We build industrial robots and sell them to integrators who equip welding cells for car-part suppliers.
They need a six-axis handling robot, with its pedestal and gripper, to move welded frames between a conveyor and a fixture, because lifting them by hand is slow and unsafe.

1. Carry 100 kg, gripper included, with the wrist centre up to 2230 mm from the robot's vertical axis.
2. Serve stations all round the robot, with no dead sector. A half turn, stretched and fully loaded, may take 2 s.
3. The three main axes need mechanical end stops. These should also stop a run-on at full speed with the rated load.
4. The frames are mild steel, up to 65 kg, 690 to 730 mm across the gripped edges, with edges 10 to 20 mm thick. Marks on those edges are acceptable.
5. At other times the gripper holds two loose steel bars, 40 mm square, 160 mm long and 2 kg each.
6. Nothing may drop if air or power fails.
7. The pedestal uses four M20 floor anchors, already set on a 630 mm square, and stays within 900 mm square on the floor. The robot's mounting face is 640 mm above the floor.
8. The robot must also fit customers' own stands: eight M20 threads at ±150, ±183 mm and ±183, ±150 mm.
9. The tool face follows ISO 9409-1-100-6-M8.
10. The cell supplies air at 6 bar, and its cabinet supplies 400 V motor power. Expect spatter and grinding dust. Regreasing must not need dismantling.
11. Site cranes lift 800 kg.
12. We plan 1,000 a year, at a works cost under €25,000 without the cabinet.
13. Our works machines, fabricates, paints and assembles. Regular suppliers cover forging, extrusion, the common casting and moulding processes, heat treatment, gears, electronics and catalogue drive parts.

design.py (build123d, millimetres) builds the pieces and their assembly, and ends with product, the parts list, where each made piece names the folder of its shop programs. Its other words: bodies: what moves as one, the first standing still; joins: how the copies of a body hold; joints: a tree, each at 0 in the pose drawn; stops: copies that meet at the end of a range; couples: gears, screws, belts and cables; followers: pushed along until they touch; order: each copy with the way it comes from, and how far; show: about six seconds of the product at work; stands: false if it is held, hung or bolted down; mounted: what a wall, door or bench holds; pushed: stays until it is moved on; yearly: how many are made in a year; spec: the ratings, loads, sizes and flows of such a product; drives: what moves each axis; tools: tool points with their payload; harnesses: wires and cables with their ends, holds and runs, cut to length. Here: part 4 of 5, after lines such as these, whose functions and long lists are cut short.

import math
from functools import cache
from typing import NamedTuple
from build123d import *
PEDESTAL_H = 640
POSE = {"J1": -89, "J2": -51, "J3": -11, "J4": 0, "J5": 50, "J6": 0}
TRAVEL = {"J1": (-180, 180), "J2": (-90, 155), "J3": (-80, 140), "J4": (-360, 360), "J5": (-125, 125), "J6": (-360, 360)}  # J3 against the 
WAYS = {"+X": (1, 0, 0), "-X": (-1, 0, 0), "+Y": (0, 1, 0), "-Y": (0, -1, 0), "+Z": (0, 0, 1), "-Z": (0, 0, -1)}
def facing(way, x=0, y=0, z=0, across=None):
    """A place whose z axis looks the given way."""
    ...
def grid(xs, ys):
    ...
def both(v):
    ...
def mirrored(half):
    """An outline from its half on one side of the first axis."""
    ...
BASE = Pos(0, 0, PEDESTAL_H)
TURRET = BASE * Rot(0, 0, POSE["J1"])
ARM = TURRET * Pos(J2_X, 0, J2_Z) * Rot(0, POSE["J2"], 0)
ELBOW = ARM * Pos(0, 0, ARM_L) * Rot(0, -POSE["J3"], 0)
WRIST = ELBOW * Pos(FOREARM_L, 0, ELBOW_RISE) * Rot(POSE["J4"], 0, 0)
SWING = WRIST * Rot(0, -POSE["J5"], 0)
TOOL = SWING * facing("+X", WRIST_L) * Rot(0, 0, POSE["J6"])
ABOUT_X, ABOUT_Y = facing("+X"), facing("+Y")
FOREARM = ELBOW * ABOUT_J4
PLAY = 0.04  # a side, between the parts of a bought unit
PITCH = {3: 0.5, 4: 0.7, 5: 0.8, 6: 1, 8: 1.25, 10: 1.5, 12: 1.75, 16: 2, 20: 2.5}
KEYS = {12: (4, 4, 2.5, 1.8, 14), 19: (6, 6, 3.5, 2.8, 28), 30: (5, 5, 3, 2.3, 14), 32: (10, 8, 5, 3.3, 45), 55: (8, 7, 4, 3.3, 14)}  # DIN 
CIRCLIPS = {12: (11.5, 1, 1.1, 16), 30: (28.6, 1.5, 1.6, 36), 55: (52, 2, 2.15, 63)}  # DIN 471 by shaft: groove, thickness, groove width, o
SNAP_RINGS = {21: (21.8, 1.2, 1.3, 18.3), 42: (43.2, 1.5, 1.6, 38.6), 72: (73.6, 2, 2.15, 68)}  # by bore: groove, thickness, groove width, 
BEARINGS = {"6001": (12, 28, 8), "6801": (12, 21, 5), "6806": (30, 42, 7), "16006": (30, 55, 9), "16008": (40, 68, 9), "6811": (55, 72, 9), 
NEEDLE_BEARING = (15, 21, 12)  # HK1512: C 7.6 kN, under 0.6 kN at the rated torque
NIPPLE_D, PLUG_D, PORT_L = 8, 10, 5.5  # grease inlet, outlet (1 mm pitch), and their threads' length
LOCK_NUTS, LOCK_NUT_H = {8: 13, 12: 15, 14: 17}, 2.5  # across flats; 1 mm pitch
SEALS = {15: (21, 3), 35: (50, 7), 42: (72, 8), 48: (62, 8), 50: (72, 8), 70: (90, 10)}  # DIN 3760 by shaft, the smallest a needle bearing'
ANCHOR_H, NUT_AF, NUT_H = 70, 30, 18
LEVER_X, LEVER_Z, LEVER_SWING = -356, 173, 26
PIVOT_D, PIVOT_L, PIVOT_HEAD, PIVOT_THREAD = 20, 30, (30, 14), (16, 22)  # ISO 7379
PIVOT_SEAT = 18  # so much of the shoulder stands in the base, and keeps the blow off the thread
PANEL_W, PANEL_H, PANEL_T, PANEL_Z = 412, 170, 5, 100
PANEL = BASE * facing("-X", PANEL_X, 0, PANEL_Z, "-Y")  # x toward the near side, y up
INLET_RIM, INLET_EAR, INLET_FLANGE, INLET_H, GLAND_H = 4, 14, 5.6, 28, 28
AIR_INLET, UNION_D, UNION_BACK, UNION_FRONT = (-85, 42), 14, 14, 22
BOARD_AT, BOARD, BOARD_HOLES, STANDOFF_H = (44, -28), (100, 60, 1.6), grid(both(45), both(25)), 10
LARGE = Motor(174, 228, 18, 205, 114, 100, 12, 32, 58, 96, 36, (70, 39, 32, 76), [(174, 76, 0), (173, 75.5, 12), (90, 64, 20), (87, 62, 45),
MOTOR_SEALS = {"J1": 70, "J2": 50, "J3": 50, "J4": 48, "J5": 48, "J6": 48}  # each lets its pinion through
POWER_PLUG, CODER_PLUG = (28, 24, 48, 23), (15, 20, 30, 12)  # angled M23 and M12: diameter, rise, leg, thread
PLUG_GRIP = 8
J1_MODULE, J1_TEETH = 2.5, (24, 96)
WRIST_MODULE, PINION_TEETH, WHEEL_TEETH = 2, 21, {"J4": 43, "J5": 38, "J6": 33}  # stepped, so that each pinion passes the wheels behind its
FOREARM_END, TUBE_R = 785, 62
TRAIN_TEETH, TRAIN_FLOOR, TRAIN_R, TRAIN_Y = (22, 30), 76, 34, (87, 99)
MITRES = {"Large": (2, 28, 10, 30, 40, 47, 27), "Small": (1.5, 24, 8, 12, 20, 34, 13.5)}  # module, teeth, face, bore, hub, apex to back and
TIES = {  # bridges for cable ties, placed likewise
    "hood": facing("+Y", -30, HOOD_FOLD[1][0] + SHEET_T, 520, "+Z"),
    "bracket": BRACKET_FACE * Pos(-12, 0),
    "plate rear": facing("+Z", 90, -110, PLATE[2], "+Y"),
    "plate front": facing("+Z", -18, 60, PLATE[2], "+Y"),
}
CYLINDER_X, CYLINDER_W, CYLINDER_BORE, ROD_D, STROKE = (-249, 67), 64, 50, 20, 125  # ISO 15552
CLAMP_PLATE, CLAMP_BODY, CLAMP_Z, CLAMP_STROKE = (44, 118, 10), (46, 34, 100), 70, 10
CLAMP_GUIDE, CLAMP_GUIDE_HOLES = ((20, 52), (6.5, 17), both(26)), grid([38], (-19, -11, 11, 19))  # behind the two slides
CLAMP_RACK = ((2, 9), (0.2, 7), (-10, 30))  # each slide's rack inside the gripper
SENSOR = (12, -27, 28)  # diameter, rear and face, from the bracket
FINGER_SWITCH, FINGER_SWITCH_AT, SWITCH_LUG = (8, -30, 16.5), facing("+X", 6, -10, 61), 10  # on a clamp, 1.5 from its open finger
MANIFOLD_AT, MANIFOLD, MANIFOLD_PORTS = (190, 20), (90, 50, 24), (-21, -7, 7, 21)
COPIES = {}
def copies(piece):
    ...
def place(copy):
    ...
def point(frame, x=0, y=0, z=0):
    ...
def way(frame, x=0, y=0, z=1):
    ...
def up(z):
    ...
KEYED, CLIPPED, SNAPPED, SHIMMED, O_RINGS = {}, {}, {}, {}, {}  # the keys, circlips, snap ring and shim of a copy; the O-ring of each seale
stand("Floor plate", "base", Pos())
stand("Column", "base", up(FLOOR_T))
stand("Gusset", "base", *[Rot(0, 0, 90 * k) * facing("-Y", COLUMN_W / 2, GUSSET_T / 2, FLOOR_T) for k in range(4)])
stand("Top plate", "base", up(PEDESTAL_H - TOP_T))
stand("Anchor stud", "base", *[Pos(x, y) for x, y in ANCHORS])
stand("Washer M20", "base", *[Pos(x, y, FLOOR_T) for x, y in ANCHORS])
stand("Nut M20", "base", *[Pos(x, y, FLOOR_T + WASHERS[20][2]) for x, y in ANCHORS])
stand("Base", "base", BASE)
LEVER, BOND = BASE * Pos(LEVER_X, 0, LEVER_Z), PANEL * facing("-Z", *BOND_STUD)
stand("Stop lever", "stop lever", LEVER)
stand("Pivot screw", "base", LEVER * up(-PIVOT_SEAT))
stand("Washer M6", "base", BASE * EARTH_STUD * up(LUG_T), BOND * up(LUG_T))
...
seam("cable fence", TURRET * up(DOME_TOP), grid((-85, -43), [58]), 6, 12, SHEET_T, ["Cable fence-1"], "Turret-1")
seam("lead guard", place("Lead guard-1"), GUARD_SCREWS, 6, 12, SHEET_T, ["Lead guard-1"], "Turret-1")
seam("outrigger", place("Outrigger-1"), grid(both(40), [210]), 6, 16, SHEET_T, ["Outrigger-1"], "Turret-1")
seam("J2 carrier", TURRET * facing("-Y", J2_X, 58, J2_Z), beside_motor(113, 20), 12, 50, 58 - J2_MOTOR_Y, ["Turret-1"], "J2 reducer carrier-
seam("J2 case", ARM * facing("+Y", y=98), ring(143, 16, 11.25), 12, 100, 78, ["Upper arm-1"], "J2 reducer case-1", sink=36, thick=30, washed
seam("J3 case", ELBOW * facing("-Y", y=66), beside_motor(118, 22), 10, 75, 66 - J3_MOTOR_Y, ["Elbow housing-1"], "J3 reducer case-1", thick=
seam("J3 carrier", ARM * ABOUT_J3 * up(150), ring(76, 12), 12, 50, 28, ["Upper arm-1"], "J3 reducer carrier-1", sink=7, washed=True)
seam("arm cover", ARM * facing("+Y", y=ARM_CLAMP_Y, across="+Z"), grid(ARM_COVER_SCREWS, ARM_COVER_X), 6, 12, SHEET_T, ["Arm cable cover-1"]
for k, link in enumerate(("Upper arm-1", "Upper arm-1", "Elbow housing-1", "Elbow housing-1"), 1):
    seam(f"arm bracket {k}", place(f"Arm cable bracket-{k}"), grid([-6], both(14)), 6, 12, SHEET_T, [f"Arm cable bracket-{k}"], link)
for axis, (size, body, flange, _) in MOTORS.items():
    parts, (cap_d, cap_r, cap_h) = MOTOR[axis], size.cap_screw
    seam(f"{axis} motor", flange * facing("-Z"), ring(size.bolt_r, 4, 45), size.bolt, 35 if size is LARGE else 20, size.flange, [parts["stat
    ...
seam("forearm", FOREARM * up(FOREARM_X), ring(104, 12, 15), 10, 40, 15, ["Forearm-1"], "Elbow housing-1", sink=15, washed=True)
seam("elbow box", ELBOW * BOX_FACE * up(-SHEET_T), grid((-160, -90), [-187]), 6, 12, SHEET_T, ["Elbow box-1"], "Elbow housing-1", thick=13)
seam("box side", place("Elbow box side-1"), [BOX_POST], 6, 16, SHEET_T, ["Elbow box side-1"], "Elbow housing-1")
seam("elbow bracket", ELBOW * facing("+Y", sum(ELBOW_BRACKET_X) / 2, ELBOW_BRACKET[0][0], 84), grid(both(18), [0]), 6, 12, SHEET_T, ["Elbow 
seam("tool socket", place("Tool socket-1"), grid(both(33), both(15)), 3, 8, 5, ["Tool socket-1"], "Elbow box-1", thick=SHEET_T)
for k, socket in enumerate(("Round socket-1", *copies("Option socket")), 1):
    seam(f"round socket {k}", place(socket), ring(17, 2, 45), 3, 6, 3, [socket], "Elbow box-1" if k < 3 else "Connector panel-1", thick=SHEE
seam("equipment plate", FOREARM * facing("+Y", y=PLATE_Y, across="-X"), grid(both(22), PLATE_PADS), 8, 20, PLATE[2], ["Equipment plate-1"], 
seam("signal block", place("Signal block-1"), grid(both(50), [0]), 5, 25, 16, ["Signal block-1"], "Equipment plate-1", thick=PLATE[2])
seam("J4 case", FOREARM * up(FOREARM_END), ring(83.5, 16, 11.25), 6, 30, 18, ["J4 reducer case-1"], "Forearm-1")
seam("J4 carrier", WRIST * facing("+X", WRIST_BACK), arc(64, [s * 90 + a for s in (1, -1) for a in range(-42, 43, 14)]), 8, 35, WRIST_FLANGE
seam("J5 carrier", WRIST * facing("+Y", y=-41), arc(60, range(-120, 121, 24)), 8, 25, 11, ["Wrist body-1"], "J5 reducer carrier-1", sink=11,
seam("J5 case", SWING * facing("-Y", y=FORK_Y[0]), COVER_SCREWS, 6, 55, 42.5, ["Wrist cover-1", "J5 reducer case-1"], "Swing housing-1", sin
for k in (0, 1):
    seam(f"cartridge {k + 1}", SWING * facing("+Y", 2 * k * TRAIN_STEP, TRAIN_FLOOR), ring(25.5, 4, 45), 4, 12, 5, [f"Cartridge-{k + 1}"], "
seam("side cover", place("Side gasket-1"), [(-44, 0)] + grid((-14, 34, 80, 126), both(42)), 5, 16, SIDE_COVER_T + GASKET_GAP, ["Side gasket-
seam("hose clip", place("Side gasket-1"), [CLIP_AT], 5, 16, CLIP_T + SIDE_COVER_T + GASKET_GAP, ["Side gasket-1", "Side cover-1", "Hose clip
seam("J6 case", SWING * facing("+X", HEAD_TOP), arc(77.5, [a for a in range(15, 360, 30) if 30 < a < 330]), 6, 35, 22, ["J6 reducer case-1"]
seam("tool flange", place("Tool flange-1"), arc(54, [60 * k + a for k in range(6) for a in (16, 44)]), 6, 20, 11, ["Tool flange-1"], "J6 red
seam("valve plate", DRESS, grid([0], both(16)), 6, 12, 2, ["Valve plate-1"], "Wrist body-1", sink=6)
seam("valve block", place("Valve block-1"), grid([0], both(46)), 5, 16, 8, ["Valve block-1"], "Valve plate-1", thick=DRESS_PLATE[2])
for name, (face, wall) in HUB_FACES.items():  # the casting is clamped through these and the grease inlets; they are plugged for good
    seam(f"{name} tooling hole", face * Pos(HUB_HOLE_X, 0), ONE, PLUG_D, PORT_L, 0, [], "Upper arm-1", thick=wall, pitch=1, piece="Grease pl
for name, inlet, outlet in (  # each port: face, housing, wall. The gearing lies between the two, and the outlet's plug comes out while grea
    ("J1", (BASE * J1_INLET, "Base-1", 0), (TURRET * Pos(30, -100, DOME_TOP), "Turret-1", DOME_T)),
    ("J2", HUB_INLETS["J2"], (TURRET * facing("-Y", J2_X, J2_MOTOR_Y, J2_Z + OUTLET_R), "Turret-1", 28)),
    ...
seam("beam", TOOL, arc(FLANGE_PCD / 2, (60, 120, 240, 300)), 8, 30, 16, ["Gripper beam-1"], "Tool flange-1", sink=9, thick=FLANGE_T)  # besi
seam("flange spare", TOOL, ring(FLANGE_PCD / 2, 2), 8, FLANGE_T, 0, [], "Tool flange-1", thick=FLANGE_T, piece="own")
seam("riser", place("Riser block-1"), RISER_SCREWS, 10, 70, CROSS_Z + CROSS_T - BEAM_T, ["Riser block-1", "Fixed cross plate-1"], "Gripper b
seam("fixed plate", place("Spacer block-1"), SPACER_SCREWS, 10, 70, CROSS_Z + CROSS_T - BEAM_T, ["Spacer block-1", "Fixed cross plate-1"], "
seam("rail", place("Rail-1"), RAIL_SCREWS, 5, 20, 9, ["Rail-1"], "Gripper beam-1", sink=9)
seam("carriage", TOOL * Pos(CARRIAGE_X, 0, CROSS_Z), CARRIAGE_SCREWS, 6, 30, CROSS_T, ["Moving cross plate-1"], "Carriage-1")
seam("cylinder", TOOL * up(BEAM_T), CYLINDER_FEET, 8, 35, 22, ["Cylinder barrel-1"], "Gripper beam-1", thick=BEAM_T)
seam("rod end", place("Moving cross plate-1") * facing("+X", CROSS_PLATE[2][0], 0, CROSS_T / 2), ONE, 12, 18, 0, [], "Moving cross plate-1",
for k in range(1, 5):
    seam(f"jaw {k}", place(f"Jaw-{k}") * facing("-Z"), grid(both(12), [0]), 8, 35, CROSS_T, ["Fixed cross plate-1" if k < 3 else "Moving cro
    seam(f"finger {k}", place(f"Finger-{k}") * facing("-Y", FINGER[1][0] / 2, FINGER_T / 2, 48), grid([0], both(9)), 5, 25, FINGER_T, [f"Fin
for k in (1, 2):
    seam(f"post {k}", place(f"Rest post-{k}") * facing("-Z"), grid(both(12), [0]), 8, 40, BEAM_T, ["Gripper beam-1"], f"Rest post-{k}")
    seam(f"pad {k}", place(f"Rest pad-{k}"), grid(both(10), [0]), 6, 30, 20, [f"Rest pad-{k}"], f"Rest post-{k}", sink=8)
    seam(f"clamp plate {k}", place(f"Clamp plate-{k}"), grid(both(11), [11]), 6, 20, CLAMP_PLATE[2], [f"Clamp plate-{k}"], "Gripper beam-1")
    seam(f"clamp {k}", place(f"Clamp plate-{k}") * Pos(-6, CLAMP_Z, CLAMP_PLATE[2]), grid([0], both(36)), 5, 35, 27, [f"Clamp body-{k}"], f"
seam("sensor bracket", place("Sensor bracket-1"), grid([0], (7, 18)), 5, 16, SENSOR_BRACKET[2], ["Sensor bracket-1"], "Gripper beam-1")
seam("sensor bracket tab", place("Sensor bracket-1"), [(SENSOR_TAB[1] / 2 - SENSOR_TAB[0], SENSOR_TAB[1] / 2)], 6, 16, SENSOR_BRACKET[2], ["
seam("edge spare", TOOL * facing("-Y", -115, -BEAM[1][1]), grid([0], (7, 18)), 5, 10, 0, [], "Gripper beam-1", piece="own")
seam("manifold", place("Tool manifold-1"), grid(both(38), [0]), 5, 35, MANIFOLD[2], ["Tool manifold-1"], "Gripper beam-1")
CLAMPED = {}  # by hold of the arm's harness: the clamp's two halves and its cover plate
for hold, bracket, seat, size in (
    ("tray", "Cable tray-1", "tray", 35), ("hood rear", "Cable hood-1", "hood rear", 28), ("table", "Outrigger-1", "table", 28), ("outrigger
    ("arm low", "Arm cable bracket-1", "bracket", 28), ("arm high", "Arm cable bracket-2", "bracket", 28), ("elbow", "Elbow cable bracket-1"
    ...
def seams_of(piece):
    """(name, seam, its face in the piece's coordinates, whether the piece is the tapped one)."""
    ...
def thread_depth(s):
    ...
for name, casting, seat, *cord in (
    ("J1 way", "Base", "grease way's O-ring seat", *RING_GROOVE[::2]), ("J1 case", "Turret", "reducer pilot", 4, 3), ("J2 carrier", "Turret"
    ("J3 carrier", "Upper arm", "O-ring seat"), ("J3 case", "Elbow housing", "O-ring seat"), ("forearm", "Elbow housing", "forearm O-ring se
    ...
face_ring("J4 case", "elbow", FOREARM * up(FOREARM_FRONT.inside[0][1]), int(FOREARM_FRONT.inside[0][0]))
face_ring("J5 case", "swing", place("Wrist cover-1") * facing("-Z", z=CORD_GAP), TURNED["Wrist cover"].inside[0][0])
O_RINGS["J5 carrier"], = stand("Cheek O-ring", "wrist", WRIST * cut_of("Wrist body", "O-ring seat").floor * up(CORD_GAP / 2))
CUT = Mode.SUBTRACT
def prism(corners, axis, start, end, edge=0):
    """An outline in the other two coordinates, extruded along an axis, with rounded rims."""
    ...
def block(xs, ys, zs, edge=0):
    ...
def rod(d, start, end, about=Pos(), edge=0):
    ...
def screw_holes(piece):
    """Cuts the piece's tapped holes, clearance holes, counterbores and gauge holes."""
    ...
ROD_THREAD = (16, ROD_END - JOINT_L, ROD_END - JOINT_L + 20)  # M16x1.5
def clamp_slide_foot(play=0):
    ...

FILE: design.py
def make_clamp_body():
    w, d, h = CLAMP_BODY
    with BuildPart() as part:
        add(prism(mirrored([(-w / 2, h / 2 - 12, 6), (-w / 2 + 10, h / 2, 6), (w / 2, h / 2, 3)]), "Y", *both(d / 2), 2))
        add(block(*CLAMP_GUIDE))
        add([Rot(turn, 0, 0) * prism(clamp_slide_foot(PLAY), "Z", 18 - CLAMP_STROKE, 44) for turn in (0, 180)], mode=CUT)
        add(block((CLAMP_RACK[0][0] - PLAY, CLAMP_RACK[0][1] + PLAY), both(CLAMP_RACK[1][1] + PLAY), both(CLAMP_RACK[2][1] + 1)), mode=CUT)
        add([rod(11, w / 2 - 2, w / 2 + 14, facing("-X", z=z), 1) for z in both(26)])  # push-in fittings
        add(rod(10, 0, 2, facing("-Y", -5, -d / 2), 0.5))  # the pinion's journal
        add([rod(4, 0, d, facing("+Y", x, 0, z)) for x, z in CLAMP_GUIDE_HOLES], mode=CUT)
        add(FINGER_SWITCH_AT * block(both(7), (-14, 7), (0, SWITCH_LUG)))
        add(rod(FINGER_SWITCH[0], 0, SWITCH_LUG, FINGER_SWITCH_AT), mode=CUT)
        screw_holes("Clamp body")
    return part.part


def make_clamp_slide():
    x = CLAMP_BODY[0] / 2 + 1
    with BuildPart() as part:
        add(prism(clamp_slide_foot(), "Z", 18, 44))
        add([block((x, x + 26), both(6), (18, 64)), block(*CLAMP_RACK)])
        screw_holes("Clamp slide")
    return part.part


# ================================================================ parts list
YELLOW, BLACK, WHITE, RED = "#f0c808 paint", "#1d1e20 paint", "#e4e2d8 paint", "#c81e2c plastic"
STEEL, GEAR_STEEL, SHAFT_STEEL, CARBON_STEEL = "mild steel S235", "case-hardening steel 16MnCr5", "alloy steel 42CrMo4", "steel C45"
IRON, CAST_ALLOY, ALLOY, PLATE_ALLOY = "cast iron", "aluminium A356", "aluminium 6061-T6", "aluminium 5052-H32"
MADE = [
    (STEEL, WHITE, ["Floor plate", "Column", "Gusset", "Top plate"]),
    (IRON, BLACK, ["Base"]),
    ("ductile iron", YELLOW, ["Turret"]),
    (CAST_ALLOY, YELLOW, ["Upper arm", "Elbow housing", "Forearm", "Wrist body", "Swing housing"]),
    (ALLOY, YELLOW, ["Wrist cover"]),
    (PLATE_ALLOY, YELLOW, ["Side cover"]),
    (STEEL, YELLOW, ["Outrigger", "Elbow box side", "Cable tray", "Cable hood", "Cable fence", "Lead guard", "Arm cable cover", "Arm cable bracket", "Elbow cable bracket", "Elbow box"]),
    (STEEL, BLACK, ["Connector panel", "Stop lever"]),
    (GEAR_STEEL, "steel", ["Centre gear", "J1 pinion", "J4 pinion", "J5 pinion", "J6 pinion", "J4 gear", "J5 gear", "J6 gear", "Train gear", "Idler gear"]),
    (SHAFT_STEEL, "steel", ["J4 shaft", "J5 shaft", "J6 shaft", "J5 wrist shaft", "J6 wrist shaft", "Cartridge shaft", "J5 coupling", "J6 coupling"]),
    (CARBON_STEEL, "steel", ["Cable pipe", "Cartridge", "Idler stud", "Centring ring", "Main pinion plug", "Wrist pinion plug"]),
    (CARBON_STEEL, "blackened steel", ["Tool flange", "Jaw", "Finger", "Spacer block", "Rest pad"]),
    (ALLOY, "aluminium", ["Equipment plate", "Valve plate", "Gripper beam", "Riser block", "Fixed cross plate", "Moving cross plate", "Rest post", "Clamp plate", "Sensor bracket"]),
    ("PC-ABS V0", RED, ["Main motor cap", "Wrist motor cap"]),
    ("rubber NBR", "black rubber", ["Buffer", "Side gasket"]),
    ("FR4", "green plastic", ["Encoder board"]),
    ("acetal (POM)", "white plastic", ["Pipe liner"]),
]
OPEN_BEARINGS = ("6906", "16008", "6001")  # they run in the wrist's grease
PUSH_FIT = {"6906": 1, "16006": 1, "6001": 4}  # so many outer rings slide into H7 seats; the others turn against their load, and are pressed
RATIO = {"J1": 45, "J2": 215, "J3": 195, "J4": 86, "J5": 96, "J6": 75}  # of the reducers


def unit(name, material, finish, **grams):
    """The pieces of one bought unit; the keywords are their names, with underscores for spaces."""
    return {piece.replace("_", " "): {"bought": name, "material": material, "finish": finish, "grams": g} for piece, g in grams.items()}


def reducer(axis, kind, *grams):
    return unit(f"{kind}, {RATIO[axis]} to 1, with main bearings and seal", "steel", "blackened steel", **{f"{axis} reducer {part}": g for part, g in zip(("case", "carrier", "input"), grams)})


PIECES = {name: {"folder": name.lower().replace(" ", "_"), "material": material, "finish": finish} for material, finish, names in MADE for name in names}
PIECES |= {
    **unit("AC servo motor 4.5 kW, 30 N m, to 4000 rpm, 400 V, with 35 N m spring brake and absolute encoder", "steel", "black paint", Main_motor_stator=14500, Main_motor_rotor=6000, Main_motor_brake=2300, Main_motor_coder=200),
    **unit("AC servo motor 1.2 kW, 5 N m, to 5000 rpm, 400 V, with 6 N m spring brake and absolute encoder", "steel", "black paint", Wrist_motor_stator=3000, Wrist_motor_rotor=1000, Wrist_motor_brake=500, Wrist_motor_coder=100),
    **reducer("J1", "hollow cycloidal reducer 4900 N m", 23000, 29000, 3300),
    **reducer("J2", "cycloidal reducer 4900 N m", 14500, 30000, 1100),
    **reducer("J3", "cycloidal reducer 3100 N m", 4300, 18000, 1100),
    **reducer("J4", "hollow cycloidal reducer 700 N m, sealed at both ends", 2600, 4200, 1100),
    **reducer("J5", "cycloidal reducer 700 N m", 2600, 4700, 500),
    **reducer("J6", "cycloidal reducer 450 N m, output tapped 12 x M6 on a 108 circle", 1400, 3700, 110),
    **unit("ground mitre gear, module 2, 28 teeth, bore 30 with keyway", "hardened steel", "ground steel", Large_mitre_gear=135),  # the shop has no bevel generator
    **unit("ground mitre gear, module 1.5, 24 teeth, long hub, bore 12 with keyway", "hardened steel", "ground steel", Small_mitre_gear=53),
    **unit("air cylinder, bore 50, stroke 125, 1178 N out and 990 N in at 6 bar, with a one-way spring rod lock of 1920 N that the opening air frees, reed switch, feet, flow valves with pilot checks and floating joint", "aluminium", "aluminium", Cylinder_barrel=2700, Cylinder_rod=950, Floating_joint=230),
    **unit("profile rail and carriage 20, flanged, 220 long", "steel", "dark grey steel", Rail=490, Carriage=400),
    **unit("parallel gripper: air cylinder with rack and pinion, 10 mm a jaw, 360 N at 6 bar, with a grip spring of 135 N, pilot checks in its fittings and switch holder", "aluminium", "#6b6650 paint", Clamp_body=450, Clamp_slide=110),
    **unit("heavy-duty connector 10 B, 42 contacts 250 V 10 A, with hood and screen gland", "aluminium", "grey paint", Inlet_socket=220, Inlet_hood=260),
    **unit("heavy-duty connector 24 B, frame with earth terminal, three 4-pole modules 830 V 40 A and three 8-pole modules 400 V 16 A, with hood and screen gland", "aluminium", "grey paint", Power_socket=380, Power_hood=450),
    **unit("panel battery box for four C cells in series, with leads and brass inserts", "ABS", "black plastic", Battery_box=90, Battery_lid=25),
    **unit("alkaline cell LR14, 1.5 V", "steel", "dark grey paint", Cell=66),
    **unit("angled M23 power plug, 6 pins, 630 V 28 A, earth on 3, with a multi-hole screen gland", "zinc", "black paint", Power_plug=110),
    **unit("angled M23 signal plug, 19 pins", "zinc", "nickel", Tool_plug=110),
    **unit("angled M12 plug, 8 pins", "PA6", "black plastic", Coder_plug=25),
    **unit("M23 flange socket", "brass", "nickel", Round_socket=45),
    **unit("push-pull flange socket, 12 pins", "brass", "nickel", Option_socket=35),

    **unit("rectangular panel socket, 15 pins", "aluminium", "grey paint", Tool_socket=110),
    **unit("push-in bulkhead union M14x1, 6 mm tube", "brass", "brass", Air_union=30),
    **unit("sensor distribution block, 8 x M12, 24 V", "PA6", "black plastic", Signal_block=330),
    **unit("valve island, two detented 5/2 valves with two solenoids each, 24 V 1 W, and a check valve in the supply", "aluminium", "dark grey paint", Valve_block=520),
    **unit("air and signal manifold with push-in fittings", "aluminium", "black paint", Tool_manifold=300),  # tees the two clamp lines, and puts the finger switches in series
    **unit("inductive proximity switch M12x1, 4 mm, 24 V, side lead", "brass", "nickel", Proximity_switch=35),
    **unit("inductive proximity switch M8x1, 2 mm, 24 V", "PA6", "orange plastic", Finger_switch=15),
    **unit("hex lock nut M8x1, 13 across flats, 2.5 high", "brass", "nickel", Lock_nut_M8=2),
    **unit("hex lock nut M12x1, 15 across flats, 2.5 high", "brass", "nickel", Lock_nut_M12=2),
    **unit("hex lock nut M14x1, 17 across flats, 2.5 high", "brass", "nickel", Lock_nut_M14=2.5),
    **unit("P-clip for a 19 mm bundle", "PA6", "black plastic", Hose_clip=2),
    **unit("half of a soft elastomer cable clamp DIN 3015-1, bore 26.9", "TPE", "black rubber", Harness_clamp_27=24),
    **unit("half of a soft elastomer cable clamp DIN 3015-1, bore 28", "TPE", "black rubber", Harness_clamp_28=23),
    **unit("half of a soft elastomer cable clamp DIN 3015-1, bore 35", "TPE", "black rubber", Harness_clamp_35=40),
    **unit("cover plate DIN 3015-1, holes 40 apart", "steel", "zinc steel", Harness_clamp_cover_4=40),
    **unit("cover plate DIN 3015-1, holes 52 apart", "steel", "zinc steel", Harness_clamp_cover_5=48),
    **unit("grease nipple DIN 71412 M8", "steel", "zinc steel", Grease_nipple=5),
    **unit("taper socket plug DIN 906 M10x1", "steel", "zinc steel", Grease_plug=4),
    **unit("shoulder screw ISO 7379 20 x 30, M16", "steel", "blackened steel", Pivot_screw=180),
    **unit("drawn-cup needle bearing HK1512, 15 x 21 x 12", "bearing steel", "ground steel", Needle_bearing=11),
    **unit("wave spring washer for a 47 bore, 3.8 free, 130 N at 3", "spring steel", "blackened steel", Wave_spring=2),
    **unit("spiral retaining ring without lugs for a 30 shaft, two turns, 1.5 thick, for the DIN 471 groove", "spring steel", "blackened steel", Spiral_ring_30=3.7),
    **unit("shim washer pack 12 x 15, in steps of 0.05", "spring steel", "steel", Shim_12=0.5),
    **unit("shim washer pack 30 x 34, in steps of 0.05", "spring steel", "steel", Shim_30=1.5),
    **unit("bonded anchor stud M20, the part above the floor", "steel", "zinc steel", Anchor_stud=170),
    **unit("hexagon standoff M3 x 10, female", "brass", "brass", Standoff=2),
    **unit("serrated lock washer DIN 6798 M6, for the earth lug", "spring steel", "zinc steel", Washer_M6=0.3),
    **unit("bonded sealing washer M8, steel with a nitrile lip", "steel", "zinc steel", Sealing_washer=0.6),
    **unit("O-ring 95 x 2.5, nbr", "rubber", "black rubber", **{"Cheek O-ring": 2}),
    "Washer M20": {"bought": "ISO7089 M20"},
    "Nut M20": {"bought": "ISO4032 M20"},
    "Dowel": {"bought": "ISO2338 8x30"},
}
for name in dict.fromkeys(copy.rpartition("-")[0] for copy in COPIES):
    kind, _, size = name.partition(" ")
    if kind == "Screw":
        PIECES[name] = {"bought": f"ISO4762 {size}", "finish": "blackened steel"}
    elif kind == "Sems":
        PIECES[name] = {"bought": f"socket cap {size} with captive washer of 300 HV, class 10.9", "material": "steel", "finish": "blackened steel"}
    elif kind == "Key":
        PIECES[name] = {"bought": f"parallel key DIN 6885 A {size}", "material": "steel C45", "finish": "steel"}
    elif kind == "Circlip":
        PIECES[name] = {"bought": f"shaft circlip DIN 471 {size} x {CIRCLIPS[int(size)][1]}", "material": "spring steel", "finish": "blackened steel", "flexible": True}
    elif kind == "Snap":
        PIECES[name] = {"bought": f"snap ring for a bore, BR {name[-2:]} x {SNAP_RINGS[int(name[-2:])][1]}", "material": "spring steel", "finish": "blackened steel", "flexible": True}
    elif kind == "Bearing":
        number = size.split()[0]
        PIECES[name] = {"bought": "ball bearing {}, {} x {} x {}".format(number + "-2RS" * (number not in OPEN_BEARINGS) + " C3" * (number not in PUSH_FIT), *BEARINGS[number]), "material": "bearing steel", "finish": "ground steel"}
    elif kind == "O-ring":
        PIECES[name] = {"bought": f"ORING {size}"}
    elif kind == "Lip":
        d = int(name[-2:])
        compound = "FKM" if d in MOTOR_SEALS.values() else "NBR"  # the motors' lips run at 10 to 14.3 m/s, the wrist's at 5 or less
        PIECES[name] = {"bought": "rotary shaft seal {} x {} x {}, type {}, {}".format(d, *SEALS[d], "G" if d == NEEDLE_BEARING[0] else "A", compound), "material": f"rubber {compound}", "finish": "black rubber"}
PIECES["Cylinder rod"]["finish"], PIECES["Floating joint"]["finish"] = "chrome", "blackened steel"
PIECES["Wave spring"]["flexible"] = PIECES["Spiral ring 30"]["flexible"] = True


def thread(male, d, frame, start, end, pitch=None):
    return {"male": male, "d": d, "pitch": pitch or PITCH[d], "from": point(frame, z=start), "to": point(frame, z=end)}


THREADS = {name: [thread(False, s.d, face * Pos(x, y), 0, -thread_depth(s), s.pitch) for _, s, face, tapped in seams_of(name) if tapped for x, y in s.spots] for name in PIECES}
THREADS |= {
    "Standoff": [thread(False, 3, Pos(), 0, STANDOFF_H)],
    "Anchor stud": [thread(True, 20, Pos(), 0, ANCHOR_H)],
    **{s.screws[0].rpartition("-")[0]: [thread(True, s.d, Pos(), -max(s.washer, s.length - 2 * s.d - 12), -s.length)] for s in SEAMS.values() if s.washer and not s.washers},
    "Grease nipple": [thread(True, NIPPLE_D, Pos(), 0, -PORT_L)],
    "Grease plug": [thread(True, PLUG_D, Pos(), 0, -PORT_L, 1)],
    "Pivot screw": [thread(True, PIVOT_THREAD[0], Pos(), 0, -PIVOT_THREAD[1])],
    "Air union": [thread(True, UNION_D, Pos(), 0, -UNION_BACK, 1)],
    "Proximity switch": [thread(True, SENSOR[0], Pos(), SENSOR[1] + 10, SENSOR[2], 1)],
    "Finger switch": [thread(True, FINGER_SWITCH[0], Pos(), -8, FINGER_SWITCH[2], 1)],
    "Clamp body": [thread(False, FINGER_SWITCH[0], FINGER_SWITCH_AT, 0, SWITCH_LUG, 1)],
    **{f"Lock nut M{d}": [thread(False, d, Pos(), 0, LOCK_NUT_H, 1)] for d in LOCK_NUTS},
    "Floating joint": [thread(True, 12, place("Floating joint-1").inverse() * SEAMS["rod end"].face, 0, -SEAMS["rod end"].length, SEAMS["rod end"].pitch),
                       thread(False, ROD_THREAD[0], ABOUT_X, ROD_THREAD[1], ROD_THREAD[2] + 4, 1.5)],
    "Cylinder rod": [thread(True, ROD_THREAD[0], ABOUT_X, *ROD_THREAD[1:], 1.5)],
    **{name: [thread(False, plug[3], Pos(), -PLUG_GRIP, 0, 1)] for name, plug in (("Power plug", POWER_PLUG), ("Tool plug", POWER_PLUG), ("Coder plug", CODER_PLUG))},
}
for socket, plug, d in [("Round socket-1", "Tool plug-1", POWER_PLUG[3])] + [(MOTOR[a][part], MOTOR[a][lead], size[3]) for a in ("J1", "J4") for part, lead, size in (("stator", "power", POWER_PLUG), ("coder", "signal", CODER_PLUG))]:
    THREADS[socket[:-2]].append(thread(True, d, place(socket).inverse() * place(plug), -PLUG_GRIP - 1, 0, 1))
for name, threads in THREADS.items():
    if threads:
        PIECES[name]["threads"] = threads

# ================================================================ joints and drives
LINKS = ["base", "turret", "upper arm", "elbow", "wrist", "swing", "tool"]
AXES = {"J1": TURRET, "J2": ARM * facing("+Y", y=95), "J3": ELBOW * facing("-Y", y=90), "J4": FOREARM * up(FOREARM_END + 12), "J5": SWING * facing("-Y"), "J6": TOOL * up(-40)}
ROTORS = {  # body: what carries it, and a place on its axis
    "J1 centre gear": ("turret", CENTRE_GEAR),
    **{f"{axis} rotor": (body, flange) for axis, (_, body, flange, _) in MOTORS.items()},
    "J4 shaft": ("elbow", DRIVEN["J4"][0]), "J5 shaft": ("wrist", WRIST * facing("+X", -MITRE_BACK)), "J6 shaft": ("elbow", DRIVEN["J6"][0]),  # the three run one in the other
    "J5 input": ("wrist", J5_WHEEL * up(66)), "J6 pivot shaft": ("swing", PIVOT_SHAFT * up(50)), "J6 idler": ("swing", place("Idler gear-1")),
    "J6 cross shaft": ("swing", CROSS_SHAFT * up(50)), "J6 input": ("swing", J6_WHEEL * up(42)),
}
JOINTS = [{"name": axis, "type": "hinge", "on": on, "moves": moves, "at": frame.position, "axis": way(frame), "range": [end - POSE[axis] for end in TRAVEL[axis]]} for (axis, frame), on, moves in zip(AXES.items(), LINKS, LINKS[1:])]
JOINTS += [{"name": body, "type": "hinge", "on": on, "moves": body, "at": frame.position, "axis": way(frame)} for body, (on, frame) in ROTORS.items()]
JOINTS += [{"name": "jaws", "type": "slide", "on": "tool", "moves": "jaw slide", "at": point(place("Carriage-1"), z=10), "axis": way(TOOL, -1, 0, 0), "range": [0, STROKE]}]
JOINTS += [{"name": COPIES[c][0], "type": "slide", "on": "tool", "moves": COPIES[c][0], "at": point(place(c), 13, 0, 30), "axis": -way(place(c)), "range": [0, CLAMP_STROKE]} for c in copies("Clamp slide")]
JOINTS += [{"name": "stop lever", "type": "hinge", "on": "base", "moves": "stop lever", "at": point(LEVER, z=(PIVOT_L - PIVOT_SEAT) / 2), "axis": way(LEVER), "range": both(LEVER_SWING)}]
STOPS = [{"joint": "stop lever", "at": end, "between": ["Stop lever-1", "Base-1"]} for end in both(LEVER_SWING)]
STOPS += [{"joint": "jaws", "at": end, "between": ["Cylinder rod-1", "Cylinder barrel-1"]} for end in (0, STROKE)]
STOPS += [{"joint": COPIES[c][0], "at": end, "between": [c, f"Clamp body-{k // 2 + 1}"]} for k, c in enumerate(copies("Clamp slide")) for end in (0, CLAMP_STROKE)]


def geared(follower, driver, ratio):
    return {"follows": COPIES[follower][0], "drive": COPIES[driver][0], "ratio": ratio, "between": [follower, driver]}


OUTPUT = {"J2": "case", "J5": "case"}  # the part that turns against the motor's link, where it isn't the carrier
COUPLES = [{"follows": COPIES[f"{axis} reducer input-1"][0], "drive": axis, "ratio": ratio, "between": [f"{axis} reducer input-1", f"{axis} reducer {OUTPUT.get(axis, 'carrier')}-1"], "unit": True} for axis, ratio in RATIO.items()]
COUPLES += [
    geared("J1 pinion-1", "Centre gear-1", J1_TEETH[1] / J1_TEETH[0]),
    geared("Large mitre gear-1", "Large mitre gear-2", 1),
    geared("Small mitre gear-3", "Small mitre gear-4", -1),
    geared("Idler gear-1", "Train gear-2", -TRAIN_TEETH[0] / TRAIN_TEETH[1]),
    geared("Train gear-1", "Idler gear-1", -TRAIN_TEETH[1] / TRAIN_TEETH[0]),
    geared("Small mitre gear-1", "Small mitre gear-2", 1),
    *[geared(f"{axis} pinion-1", f"{axis} gear-1", -teeth / PINION_TEETH) for axis, teeth in WHEEL_TEETH.items()],
    *[{**geared(f"Clamp slide-{k + 1}", f"Clamp slide-{k}", 1), "unit": True} for k in (1, 3)],
]
RATINGS = {"J1": (4300, 9800, 130), "J2": (4900, 10000, 110), "J3": (3100, 6200, 120), "J4": (690, 1400, 170), "J5": (690, 1400, 170), "J6": (450, 900, 250)}  # N m, N m, degrees a second
DRIVES = [{"joint": axis, "by": [MOTOR[axis]["stator"], MOTOR[axis]["rotor"]], "rated": rated, "peak": peak, "speed": speed, "brake": True} for axis, (rated, peak, speed) in RATINGS.items()]
DRIVES[4]["with"], DRIVES[5]["with"] = "J4", "J5"  # the J6 motor turns with J4 too
DRIVES += [{"joint": "jaws", "by": ["Cylinder barrel-1", "Cylinder rod-1"], "rated": 990, "peak": 990, "speed": 300}]
DRIVES += [{"joint": f"upper finger {k}", "by": [f"Clamp body-{k}", f"Clamp slide-{2 * k - 1}"], "rated": 360, "peak": 360, "speed": 100} for k in (1, 2)]

BEARING_SEATS = {  # shaft and housing of each copy
    "6811": [("J4 shaft-1", "Forearm-1")], "6806": [("J5 shaft-1", "J4 shaft-1")], "16008": [("Cartridge-1", "Wrist body-1")],
    "6801": [("J6 shaft-1", "J5 shaft-1"), ("J6 wrist shaft-1", "J5 wrist shaft-1")], "6906": [("J5 wrist shaft-1", "Wrist body-1")], "16006": [("J5 wrist shaft-1", "Wrist body-1")],
    "6001": [(f"Cartridge shaft-{k}", f"Cartridge-{k}") for k in (1, 1, 2, 2)] + [("Idler stud-1", "Idler gear-1")],
}
JOINS = [[f"Bearing {size} {side}-{k + 1}", seat, "press"] for size, pairs in BEARING_SEATS.items() for k, pair in enumerate(pairs) for side, seat in zip(("inner", "outer"), pair) if side == "inner" or k >= PUSH_FIT.get(size, 0)]
JOINS += [[parts["seal"], SEAMS[f"{axis} motor"].into, "press"] for axis, parts in MOTOR.items()]  # a seal's rubber rim is 0.3 over the size drawn
JOINS += [[seal, seat, "press"] for seal, seat in zip(WRIST_SEALS.values(), ("Wrist body-1", "J5 wrist shaft-1", "Wrist body-1"))]
JOINS += [[a, b, "press"] for a, b in (
    (PIPE_SEAL, "Turret-1"), ("Pipe liner-1", "Cable pipe-1"), ("Needle bearing-1", "J5 wrist shaft-1"), ("Idler stud-1", "Swing housing-1"), ("Dowel-1", "Tool flange-1"), ("Centring ring-1", "Gripper beam-1"))]  # the dowel is m6, drawn at its nominal size

JOINS += [[a, b, "weld"] for a, b in (  # MAG fillets
    ("Column-1", "Floor plate-1"), ("Top plate-1", "Column-1"), ("Elbow box side-1", "Elbow box-1"), *grid(copies("Gusset"), ("Column-1", "Floor plate-1")))]
JOINS += [[pad, link, "glue"] for pad, link in zip(copies("Buffer"), ["Upper arm-1"] * 4 + ["Wrist body-1"] * 2)]


# ================================================================ order of assembly
def put(names, travel, toward=None):
    """One step. Unless a way is given, it comes down its own z axis; a negative travel turns that round."""
    names = [names] if isinstance(names, str) else names
    return {"put": names, "from": (way(place(names[0])) if toward is None else toward) * math.copysign(1, travel), "travel": abs(travel)}


def screwed(*names):
    return [put(parts, SEAMS[n].length + SEAMS[n].sink + 2) for n in names for parts in (SEAMS[n].washers, SEAMS[n].screws) if parts]


def screwed_aside(name, aside):
    """Screws that are brought in from the side before they are driven; aside gives that way for each one."""
    s = SEAMS[name]
    return [{"put": [screw], "path": [way(s.face) * (s.length + s.sink + 2), aside(place(screw).position - point(s.face, z=s.grip)) * 200]} for screw in s.screws]


def over_or_under(link):
    return lambda out: way(link) * math.copysign(1, out.dot(way(link)))


def group(name, first, steps, travel, toward):
    """Builds a group aside, and puts it on."""
    return [{"group": name, "steps": [{"put": [first] if isinstance(first, str) else first}, *steps]}, put(f"@{name}", travel, toward)]


def rings(size, k):
    return [f"Bearing {size} inner-{k}", f"Bearing {size} outer-{k}"]


def gearing(axis):
    return [f"{axis} reducer {part}-1" for part in ("case", "carrier", "input")]


def key(copy, k):
    return put(KEYED[copy][k], 10)


def key_from_end(copy, k, gear):
    """A mitre gear's key is brought along its shaft, as there is no room beside it."""
    name, bore = KEYED[copy][k], MITRES[gear.split()[0]][3]
    return {"put": [name], "path": [way(place(name)) * (KEYS[bore][2] + 0.1), way(place(gear)) * -30]}


def sealed(name, travel=30):
    return put(O_RINGS[name], travel)


def clamp_beds(*holds):
    return [put(CLAMPED[hold][0], -30) for hold in holds]


def clamps_shut(*holds):
    return [step for hold in holds for step in (*[put(part, 25) for part in CLAMPED[hold][1:]], *screwed(f"harness clamp, {hold}"))]


def motor_steps(axis):
    parts, (size, _, flange, _) = MOTOR[axis], MOTORS[axis]
    drive = [put(f"{axis} pinion-1", size.shaft_l), *group(f"{axis} plug", parts["plug"], [sealed(parts["plug"], 15)], 65, way(flange)), put(parts["washer"], 60), put(SEAMS[f"{axis} pinion"].screws, 80)] if axis in DRIVEN else []
    return [put(parts["seal"], -200), *group(f"{axis} motor", [parts[p] for p in MOTOR_PARTS], [put(parts["cap"], 60), *screwed(f"{axis} cap"), *drive], -200, way(flange)), *screwed(f"{axis} motor")]


def mitred(gear, shaft_copy):
    return [put(SHIMMED[gear], -30), key_from_end(shaft_copy, 0, gear), put(gear, -30), put(CLIPPED[shaft_copy][0], -10, way(place(gear)))]


def cartridge_steps(k):
    cartridge, spindle, out = f"Cartridge-{k}", f"Cartridge shaft-{k}", way(place(f"Cartridge-{k}"))
    inside = [*group(f"spindle {k}", spindle, [put(rings("6001", 2 * k - 1), -40)], -80, out), put(rings("6001", 2 * k), 40), key(spindle, 1), *mitred(f"Small mitre gear-{k + 1}", spindle)]
    return [*group(f"cartridge {k}", cartridge, [sealed(cartridge, -40), *inside], 100, out), *screwed(f"cartridge {k}"), put(f"Train gear-{k}", 40), put(CLIPPED[spindle][1], 15)]


def through_cheek(gear, shaft_copy, slide):
    """A mitre pinion and its circlip go in through the cheek's opening and are drawn back onto their shaft."""
    return [{"put": [part], "path": [way(WRIST, 1, 0, 0) * slide, way(WRIST, 0, -1, 0) * 130]} for part in (gear, CLIPPED[shaft_copy][0])]


def drive_shaft_steps(axis, size, housing):
    """A forearm shaft goes in from behind with its bearing, which is driven by its outer ring; the front end is still free, and in sight."""
    copy = f"{axis} shaft-1"
    return [*group(f"{axis} spindle", copy, [put(rings(size, 1), -50), key(copy, 0), key(copy, 1)], -630, FORWARD), put(SNAPPED[housing], -40), put(f"{axis} gear-1", -35), put(CLIPPED[copy], -15)]


UP, FORWARD, LEFT = way(BASE), way(FOREARM), way(ARM, 0, 1, 0)
ARM_HOLDS = [hold for hold in CLAMPED if hold != "tray"]
WRIST_STEPS = [
    put("Wave spring-1", 160),
    *group("wrist shafts", "J5 wrist shaft-1", [
        put(rings("6906", 1), -40), put(SHIMMED["Large mitre gear-1"], -30), key("J5 wrist shaft-1", 1), put(WRIST_SEALS["shaft"], 35), put("Needle bearing-1", -30),
        *group("inner wrist shaft", "J6 wrist shaft-1", [put(rings("6801", 2), -30), key("J6 wrist shaft-1", 0)], -200, FORWARD),
        put(SNAPPED["J5 wrist shaft-1"], -30), put(SHIMMED["Small mitre gear-1"], -30), key_from_end("J6 wrist shaft-1", 1, "Small mitre gear-1")], -190, FORWARD),
    put(WRIST_SEALS["neck"], -160), put(rings("16006", 1), -40), key("J5 wrist shaft-1", 0),  # with a sleeve; the shaft is backed through the open cheek
    *through_cheek("Large mitre gear-1", "J5 wrist shaft-1", 38), *through_cheek("Small mitre gear-1", "J6 wrist shaft-1", 26), put(rings("16008", 1), -50), put(WRIST_SEALS["barrel"], -30), put("Buffer-5", 60), put("Buffer-6", 60),
    *screwed("J5 grease outlet"), sealed("J4 carrier", 40), sealed("J5 carrier"), put("Swing housing-1", 220, way(TOOL)),
    *cartridge_steps(1),  # it centres the fork before the reducer is tightened; its bearing is backed through the open cheek
    *group("J5 gearing", gearing("J5"), mitred("Large mitre gear-2", "J5 reducer input-1"), -100, LEFT), *screwed_aside("J5 carrier", over_or_under(SWING)),
    sealed("J5 case", -30), put("Wrist cover-1", 30), *screwed("J5 case", "J5 grease inlet"),
    put("Idler stud-1", 50), *cartridge_steps(2),
    *group("idler", "Idler gear-1", [put(rings("6001", 5), -15)], 30, LEFT), put(CLIPPED["Idler stud-1"], 15),
    put("Side gasket-1", 20), put("Side cover-1", 20), *screwed("side cover", "J6 grease inlet"),
    sealed("J6 case"), *group("J6 gearing", gearing("J6"), mitred("Small mitre gear-4", "J6 reducer input-1"), 50, way(TOOL)), *screwed("J6 case", "J6 grease outlet"),
    put("Tool flange-1", 20), *screwed("tool flange"),
]
FOREARM_STEPS = [
    *drive_shaft_steps("J4", "6811", "Forearm-1"), *drive_shaft_steps("J5", "6806", "J4 shaft-1"), *drive_shaft_steps("J6", "6801", "J5 shaft-1"),
    put("J6 coupling-1", 30), put("J5 coupling-1", 50), sealed("J4 case", 80), put(gearing("J4"), 80), *screwed("J4 case", "J4 grease inlet", "J4 grease outlet"),
    *group("wrist", "Wrist body-1", WRIST_STEPS, 60, FORWARD), *screwed_aside("J4 carrier", over_or_under(WRIST)),  # the couplings' keyways lie open in the reducer's face
]
PANEL_STEPS = [
    *[put([f"{kind} socket-{k}", f"{kind} hood-{k}"], 20) for kind, k in (("Inlet", 1), ("Inlet", 2), ("Power", 1))], *screwed("inlet 1", "inlet 2", "inlet 3"),
    put(copies("Option socket")[1:], 20), put("Washer M6-2", 20), *screwed("round socket 3", "round socket 4", "bond"),
    put("Battery box-1", 60), *screwed("battery box"), put(copies("Cell"), 60), put("Battery lid-1", 20), *screwed("battery lid"), put("Air union-1", 30), put("Lock nut M14-1", 20),
    put("Cable tray-1", 30, -way(PANEL)), *screwed("cable tray"), put(copies("Standoff"), 20), *screwed("standoffs"), *clamp_beds("tray"), put("Encoder board-1", 50), *screwed("board"), *clamps_shut("tray"),
]
GRIPPER_STEPS = [
    put(["Rail-1", "Carriage-1"], 40), put(SEAMS["rail"].screws[:2], 35), {**put(SEAMS["rail"].screws[2:], 35), "aside": {"Carriage-1": way(TOOL, -1, 0, 0) * 100}},
    put(["Cylinder barrel-1", "Cylinder rod-1", "Floating joint-1"], 80), *screwed("cylinder"),
    put("Moving cross plate-1", 130, way(TOOL, 1, 0, 0)), *screwed("carriage"),
    put(["Spacer block-1", "Riser block-1"], 40), put("Fixed cross plate-1", 40), *screwed("fixed plate", "riser"),
    put(copies("Jaw"), 30), *screwed(*[f"jaw {k}" for k in range(1, 5)]),
    put(copies("Rest post"), 100), *screwed("post 1", "post 2"), put(copies("Rest pad"), 30), *screwed("pad 1", "pad 2"),
    *[step for k in (1, 2) for step in (
        put(f"Clamp plate-{k}", 60), *screwed(f"clamp plate {k}"),
        put([f"Clamp body-{k}", f"Clamp slide-{2 * k - 1}", f"Clamp slide-{2 * k}"], 60, way(TOOL, 0, -1, 0)), *screwed(f"clamp {k}"))],
    put(copies("Finger"), 40, way(TOOL, 0, -1, 0)), *screwed(*[f"finger {k}" for k in range(1, 5)]),
    *group("part switch", "Proximity switch-1", [put("Lock nut M12-2", -40), put("Sensor bracket-1", 40), put("Lock nut M12-1", 30)], 60, way(TOOL, 0, -1, 0)), *screwed("sensor bracket", "sensor bracket tab"),
    *[step for k in (1, 2) for step in group(f"finger switch {k}", f"Finger switch-{k}", [put(f"Lock nut M8-{k}", -25)], -30, way(place(f"Finger switch-{k}")))],
    put("Tool manifold-1", 30), *screwed("manifold"),
]
ORDER = [
    {"put": ["Floor plate-1"]}, put("Column-1", 50), *[put(c, 250, way(place(c), 1, 0, 0)) for c in copies("Gusset")], put("Top plate-1", 50),
    put(copies("Anchor stud"), 80), put(copies("Washer M20")[:4], 60), put(copies("Nut M20"), 60),
    *group("base", "Base-1", [sealed("J1 way"), put(gearing("J1"), 60), *screwed("J1 carrier", "J1 grease inlet"), *group("pipe", "Cable pipe-1", [sealed("Cable pipe-1", 140)], -330, UP), *screwed("cable pipe")], 100, UP),
    put("Washer M6-1", 20), *screwed("feet", "earth"), put("Stop lever-1", 40), put("Pivot screw-1", 50),
    put("Centre gear-1", 80), *screwed("centre gear"), *group("turret", "Turret-1", [put(PIPE_SEAL, 70), sealed("J1 case", 110)], 200, UP), *screwed("J1 case", "J1 grease outlet"),
    put("Pipe liner-1", -180), *motor_steps("J1"), put("Outrigger-1", 40), *screwed("outrigger"), put("Cable fence-1", 260), *screwed("cable fence"), put("Cable hood-1", 320), *screwed("cable hood"), put("Lead guard-1", 60), *screwed("lead guard"),
    sealed("J2 carrier", 50), put(gearing("J2"), 80), *screwed("J2 carrier", "J2 grease outlet"), *motor_steps("J2"),
    *group("upper arm", "Upper arm-1", [sealed("J2 case", 90), sealed("J3 carrier", 80), *[put(pad, 30) for pad in copies("Buffer")[:4]], *screwed("J2 grease inlet", "J3 grease inlet", "J2 tooling hole", "J3 tooling hole"), put(copies("Arm cable bracket")[:2], 30), *screwed("arm bracket 1", "arm bracket 2")], 300, LEFT), *screwed("J2 case"),
    *group("elbow", "Elbow housing-1", [sealed("J3 case", 40), put(gearing("J3"), 120), *screwed("J3 case", "J3 grease outlet"), *motor_steps("J3")], -200, LEFT), *screwed("J3 carrier"),
    sealed("forearm"), *group("forearm", "Forearm-1", FOREARM_STEPS, 100, FORWARD), *screwed_aside("forearm", Vector.normalized), *screwed("gearbox grease inlet", "gearbox grease outlet"),
    *motor_steps("J6"), *motor_steps("J5"), *motor_steps("J4"),
    put("Elbow cable bracket-1", 150, LEFT), *screwed("elbow bracket"), put("Arm cable bracket-3", 120), put("Arm cable bracket-4", 60), *screwed("arm bracket 3", "arm bracket 4"),
    *group("elbow box", "Elbow box-1", [put("Elbow box side-1", 20), put("Tool socket-1", 20), put(["Round socket-1", "Option socket-1"], 20), *screwed("tool socket", "round socket 1", "round socket 2"), put(copies("Air union")[1:], 20), put(copies("Lock nut M14")[1:], 110)], 150, way(ELBOW * BOX_FACE)), *screwed("elbow box", "box side"),
    *[put(plug, 30) for plug in copies("Coder plug") + copies("Power plug")],
    *clamp_beds(*ARM_HOLDS), *group("panel", "Connector panel-1", PANEL_STEPS, 240, way(PANEL)), *screwed("panel"),
    *clamps_shut(*ARM_HOLDS), put("Arm cable cover-1", 60, LEFT), *screwed("arm cover"),
    put("Equipment plate-1", 60), *screwed("equipment plate"), put("Signal block-1", 30), *screwed("signal block"),
    put("Valve plate-1", 50), *screwed("valve plate"), put("Valve block-1", 50), *screwed("valve block"), put("Hose clip-1", 30), *screwed("hose clip"),
    put("Dowel-1", 40), *group("gripper", "Gripper beam-1", [put("Centring ring-1", -30), *GRIPPER_STEPS], 30, way(TOOL)), *screwed("beam"), put("Tool plug-1", 30),
]


# ================================================================ wiring
# The cabinet is left out; it holds the supplies, the six amplifiers and the stop chain, whose contactors cut motor and brake power.
#   400 V three-phase from an amplifier each: J1 to J3 18 A (41 A for a start), J4 to J6 4 A (8 A); power inlet, screened cables and a plug to each motor; the screens are earthed at both ends
#   protective earth: from the power inlet to each motor, and to a stud on the panel; the base has a stud of its own
#   90 V 0.4 A to each spring brake, from the brake outputs; a two-core cable to each motor plug
#   5 V 1.2 A and six RS-485 pairs for the encoders; encoder inlet, encoder board, encoder cables, all in screened twisted pairs
#     the supply cores are 0.5 mm2, and lose 0.08 V to the farthest encoder; the cabinet's cable, 7 m with six such cores each way, loses 0.11 V
#   6 V from the four cells, fused at 0.25 A on the encoder board, keeps the encoders' count while the cabinet is off
#   24 V 1 A for the gripper's valves and its four switches, from the cabinet's I/O; tool inlet, tool cables, signal block
#   air at 6 bar: union on the panel, union on the elbow box, valve block, tool manifold, cylinders
def led(frame, *spots):
    """Places along which the fitter leads a run."""
    return [point(frame, *spot) for spot in spots]


def end(copy, by, at, out, **more):
    """An end on a copy, in that piece's coordinates."""
    return {"on": copy, "by": by, "at": point(place(copy), *at), "out": way(place(copy), *WAYS[out]), **more}


def angled(plug, on, by, size):
    return {**end(plug, by, (size[2], 0, size[1]), "+X"), "on": on, "drawn": plug}


def behind(socket, wall, by, depth, **more):
    """The crimp contacts at the back of a panel socket."""
    return {**end(socket, by, (0, 0, -depth), "-Z", **more), "on": wall, "drawn": socket}


def tie(copy, bridge, bundle):
    spot = place(copy) * TIES[bridge]
    return {"tie": copy, "at": point(spot, z=bundle / 2), "along": way(spot, 1, 0, 0)}


def clamped(hold):
    bed = CLAMPED[hold][0]
    return {"by": bed, "at": place(bed).position, "along": way(place(bed), 1, 0, 0)}


def breakout(frame, at, along):
    return {"at": point(frame, *at), "along": way(frame, *along)}


def covered(cover, *via):
    return {"via": list(via), "cover": cover}


def cable(kind, d, start, finish, nets, amps, first_pins=(1, 1)):
    colours = ("brown", "blue", "white", "black", "grey", "pink", "violet", "red", "orange")
    cores = [[net, *[str(pin + k) for pin in first_pins], colours[k % len(colours)] + " 0.5 mm2" * (net in ("+5V", "GND")), amps[min(k, len(amps) - 1)]] for k, net in enumerate(nets)]
    return {"kind": kind, "d": d, "from": start, "to": finish, "cores": cores}


def hose(d, start, finish, colour="blue"):
    return {"kind": f"{colour} PU hose {d}x{d - 2}", "d": d, "from": start, "to": finish}


def single(name, start, finish, length, spots, **contents):
    """A harness of one run from a to b."""
    return {"name": name, "ends": {"a": start, "b": finish}, "runs": [["a", length, *spots, "b"]], **contents}


def open_end(at, out):
    return {"by": "open", "at": point(BASE, *at), "out": WAYS[out]}


def encoder_nets(axis):
    return ["+5V", "GND", "VBAT", f"{axis}_A", f"{axis}_B", "SHIELD"]


def motor_cables(k, axis):
    """A main motor has a cable for each core, as one of four cores would be too thick to twist. The inlet's first twelve contacts are its 40 A ones, and the brakes follow the motors."""
    large = MOTORS[axis][0] is LARGE
    power, brake, amps = 4 * k + 1, 4 * len(AXES) + 2 * k + 1, 18 if large else 4
    phases = [[f"{axis}_{phase}", str(power + n), pin, colour, amps] for n, (phase, pin, colour) in enumerate(zip("UVW", "126", ("brown", "black", "grey")))]
    earth = ["PE", str(power + 3), "3", "green-yellow", 0]
    leads = [*[("1x4 screened PTFE", 5.3, [core]) for core in phases], ("1x4 PTFE", 4.8, [earth])] if large else [("4x0.75 screened", 6.9, [*phases, earth])]
    leads += [("2x0.34", 4.6, [[f"{axis}_BRAKE", str(brake), "4", "black", 0.4], ["BRAKE_0V", str(brake + 1), "5", "white", 0.4]])]
    return [{"kind": f"{size} 600 V torsion robot cable", "d": d, "from": "power", "to": f"{axis} motor", "cores": cores} for size, d, cores in leads]


def lead_in(name, hood, size, contacts, rating, d, amps, floor_x, length, *spots):
    """A cable from the cabinet, which comes along the floor."""
    start = end(hood, f"heavy-duty {contacts}", (0, 0, size[2] + GLAND_H), "+Z", amps=rating) | {"on": hood.replace("hood", "socket"), "drawn": hood}
    return single(f"{name} lead-in", start, open_end((floor_x, 720, d / 2 + 2 - PEDESTAL_H), "-Y"), length, led(BASE, *spots),
                  cables=[{"kind": f"ready-made {name.lower()} cable", "d": d, "from": "a", "to": "b", "amps": amps}])


def manifold_port(k, by="fitting"):
    return end("Tool manifold-1", by, (10 * k - 35, MANIFOLD[1] / 2, MANIFOLD[2] / 2), "+Y")


LINK_NETS = ["+5V", "GND", *[net for axis in AXES for net in encoder_nets(axis)[3:5]], "BATMON", "+5V", "GND", "SHIELD"]
TOOL_NETS = ["+24V", "0V", "PART", "FINGERS", "JAWS", "JAWS_SHUT", "JAWS_OPEN", "CLAMPS_SHUT", "CLAMPS_OPEN"]
TOOL_AMPS = (0.5, 0.5, 0.05)
ON_THE_BENCH = {"after": "Encoder board-1"}  # made fast to the panel before this goes into the base
THREADED = {"fitted_in_place": True}  # the crimped contacts are drawn through the J1 pipe, and get their housings on the arm
ARM_HARNESS = {
    "name": "Arm",
    "after": "@panel",
    "ends": {
        "power": behind("Power socket-1", "Connector panel-1", "heavy-duty 37", PANEL_T + 2, amps=40) | ON_THE_BENCH,
        "bond": {"on": "Connector panel-1", "by": "ring M6", "at": point(BOND), "out": way(BASE, 0, 1, 0), "row": way(BOND)} | ON_THE_BENCH,
        "signals": behind("Inlet socket-1", "Connector panel-1", "heavy-duty 42", PANEL_T + 2, amps=10, keyed="coding pins") | ON_THE_BENCH,
        **{name: behind(f"Option socket-{k}", "Connector panel-1", "push-pull 12", 8, keyed="insert coding") | ON_THE_BENCH for k, name in enumerate(("user in", "camera in"), 2)},
        "air in": end("Air union-1", "fitting", (0, 0, -UNION_BACK), "-Z") | ON_THE_BENCH,
        **{f"{axis} board": {"board": "Encoder board-1", "ref": axis, "keyed": "numbered sleeve"} | ON_THE_BENCH for axis in AXES},
        **{f"{axis} motor": angled(m["power"], m["stator"], "M23 6", POWER_PLUG) | {"keyed": "insert coding"} | THREADED for axis, m in MOTOR.items()},
        **{f"{axis} coder": angled(m["signal"], m["coder"], "M12 8", CODER_PLUG) | {"keyed": "numbered sleeve"} | THREADED for axis, m in MOTOR.items()},
        "tool": behind("Round socket-1", "Elbow box-1", "M23 19", 8) | THREADED,
        "user": behind("Tool socket-1", "Elbow box-1", "heavy-duty 15", 8, amps=10) | THREADED,
        "camera": behind("Option socket-1", "Elbow box-1", "push-pull 12", 8) | THREADED,
        "air out": end("Air union-2", "fitting", (0, 0, -UNION_BACK), "-Z"),
    },
    "holds": {
        "tray": clamped("tray") | ON_THE_BENCH, "hood": tie("Cable hood-1", "hood", 40), **{hold: clamped(hold) for hold in ARM_HOLDS},
        "shoulder": breakout(TURRET, (90, -35, 440), (0, -0.3, -1)),
        "right": breakout(ELBOW, (152, -155, 275), (-0.15, -0.15, -1)),
        "box": breakout(ELBOW, (140, -135, 150), (-0.1, 0.1, -1)),
    },
    "runs": [
        covered("sleeve", "power", 235, "tray"), ["signals", 225, "tray"], ["air in", 235, *led(BASE, (-335, 80, 118)), "tray"],
        ["power", 115, *led(BASE, (-352, 135, 68), (-368, 125, 93)), "bond"],
        ["user in", 295, *led(BASE, (-335, -110, 118), (-285, -45, 90)), "tray"], ["camera in", 325, *led(BASE, (-335, -148, 118), (-280, -60, 92)), "tray"],
        ["J1 board", 200, "tray"], ["J2 board", 210, "tray"], ["J3 board", 225, "tray"], ["J4 board", 200, "tray"], ["J5 board", 205, "tray"], ["J6 board", 215, "tray"],
        # Held untwisted with J1 at zero, and loose and greased between. 450 mm lie along the axis: 400 degrees a metre each way. All are jacketed torsion cables rated for 450
        ["tray", 640, *led(BASE, (-95, 22, 52), (-15, 4, 66), (0, 0, 150), (0, 0, 300)), "hood"],
        covered("ties", "hood", 285, *led(TURRET, (-10, 10, 562), (45, 0, 575), (88, -20, 515)), "shoulder"),
        covered("ties", "shoulder", 305, *led(TURRET, (88, -55, 375), (60, -88, 345), (26, -105, 390)), "J1 motor"),
        ["shoulder", 480, *led(TURRET, (90, -70, 360), (52, -130, 345), (25, -160, 420), (22, -190, 515), (-4, -184, 566)), "J1 coder"],
        covered("ties", "shoulder", 320, *led(TURRET, (100, -75, 355), (135, -130, 322), (185, -152, 345)), "J2 motor"),
        ["shoulder", 412, *led(TURRET, (100, -95, 335), (148, -185, 305), (216, -209, 345)), "J2 coder"],
        covered("sleeve", "hood", 230, *led(TURRET, (-46, 8, 558), (-86, 8, 574), (-130, 6, 545)), "hood rear"),
        covered("sleeve", "hood rear", 345, *led(TURRET, (-155, 28, 380), (-160, 115, 318)), "table"),
        covered("sleeve", "table", 183, "outrigger"),
        covered("grey sleeve", "outrigger", 625, *led(TURRET, (215, 305, 312), (305, 345, 395), (275, 310, 505)), "arm low"),
        covered("sleeve", "arm low", 533, *led(ARM, (9, 233, 380), (9, 233, 450), (9, 233, 520)), "arm high"),
        covered("grey sleeve", "arm high", 540, *led(ELBOW, (5, 275, -20), (85, 275, 45), (190, 225, 90)), "elbow"),
        covered("grey sleeve", "elbow", 335, *led(ELBOW, (212, 188, 300), (190, 110, 372)), "top"),
        covered("ties", "elbow", 360, *led(ELBOW, (200, 192, 295), (135, 165, 362), (62, 142, 345)), "J6 motor"),
        ["elbow", 445, *led(ELBOW, (198, 190, 300), (110, 154, 385), (16, 117, 330)), "J6 coder"],
        covered("ties", "top", 280, *led(ELBOW, (165, -70, 395), (110, -118, 408), (58, -125, 378)), "J4 motor"),
        ["top", 315, *led(ELBOW, (152, -76, 402), (75, -96, 415), (14, -98, 368)), "J4 coder"],
        covered("ties", "top", 295, *led(ELBOW, (155, -95, 372), (128, -128, 305), (115, -128, 245)), "J5 motor"),
        ["top", 490, *led(ELBOW, (135, -115, 380), (30, -165, 340), (-52, -126, 275), (-52, -105, 224)), "J5 coder"],
        covered("grey sleeve", "top", 220, *led(ELBOW, (168, -105, 362)), "right"),
        covered("ties", "right", 435, *led(ELBOW, (105, -200, 190), (-10, -205, 165), (-105, -180, 125)), "J3 motor"),
        ["right", 415, *led(ELBOW, (105, -212, 185), (-68, -235, 120)), "J3 coder"],
        covered("grey sleeve", "right", 130, "box"),
        ["box", 225, *led(ELBOW, (118, -142, 60), (115, -144, -5)), "tool"],
        ["box", 220, *led(ELBOW, (122, -112, 60), (120, -104, -2)), "camera"],
        ["box", 160, "user"],
        ["box", 190, *led(ELBOW, (150, -105, 90), (188, -105, 58)), "air out"],
    ],
    "wires": [["PE", "power.37", "bond.1", "4 mm2 green-yellow", 0]],

    "cables": [
        *[lead for k, axis in enumerate(AXES) for lead in motor_cables(k, axis)],
        *[cable("4x0.14+2x0.5 screened robot cable", 5.5, f"{axis} board", f"{axis} coder", encoder_nets(axis), (0.2, 0.2, 0.05)) for axis in AXES],
        cable("5x0.14 screened robot cable", 4.7, "signals", "tool", TOOL_NETS[:5], TOOL_AMPS),
        cable("4x0.14 screened robot cable", 4.4, "signals", "tool", TOOL_NETS[5:], [0.05], (6, 6)),
        *[cable("4x0.14 screened robot cable", 4.4, "user in", "user", [f"USER{pin + k}" for k in range(4)], [0.2], (pin, pin)) for pin in (1, 5)],
        cable("4x0.14 screened robot cable", 4.4, "camera in", "camera", ["CAM_12V", "CAM_0V", "CAM_A", "CAM_B"], (0.3, 0.3, 0.05)),
        hose(6, "air in", "air out"),
    ],
}
DRESS_HARNESS = {
    "name": "Dress pack",
    "ends": {
        "tool": angled("Tool plug-1", "Round socket-1", "M23 19", POWER_PLUG),
        "air": end("Air union-2", "fitting", (0, 0, UNION_FRONT), "+Z"),
        "block in": end("Signal block-1", "mould", (20, -22, 9), "-Y"),
        "block out": end("Signal block-1", "mould", (-20, -22, 9), "-Y"),
        "valves": end("Valve block-1", "mould", (-30, -8, 16), "-X"),
        "supply": end("Valve block-1", "fitting", (-30, 8, 16), "-X"),
    },
    "holds": {
        "side": tie("Arm cable bracket-3", "bracket", 15), "rear": tie("Equipment plate-1", "plate rear", 15), "front": tie("Equipment plate-1", "plate front", 15),
        "wrist": breakout(DRESS, (-95, 0, 28), (1, 0, -0.2)),
    },
    "runs": [
        ["tool", 320, *led(ELBOW, (272, -170, 35), (268, -180, 140)), "side"],
        ["air", 245, *led(ELBOW, (212, -238, 80), (238, -200, 160)), "side"],
        covered("ties", "side", 235, *led(ELBOW, (262, -165, 305), (320, -120, 326)), "rear"),
        ["rear", 240, "block in"], ["rear", 215, "front"],
        ["block out", 275, *led(EQUIPMENT, (58, 20, 24), (22, -22, 32), (-14, 12, 24)), "front"],
        covered("sleeve", "front", 860, *led(ELBOW, (640, -8, 380), (640, 15, 545), (620, 110, 565), (620, 150, 390), (680, 130, 255)), "wrist"),
        ["wrist", 68, "valves"], ["wrist", 68, "supply"],
    ],
    "cables": [
        cable("grey 9x0.5 cable", 8, "tool", "block in", TOOL_NETS, TOOL_AMPS),
        cable("9x0.25 robot cable", 6.6, "block out", "valves", TOOL_NETS, TOOL_AMPS),
        hose(6, "air", "supply"),
    ],
}
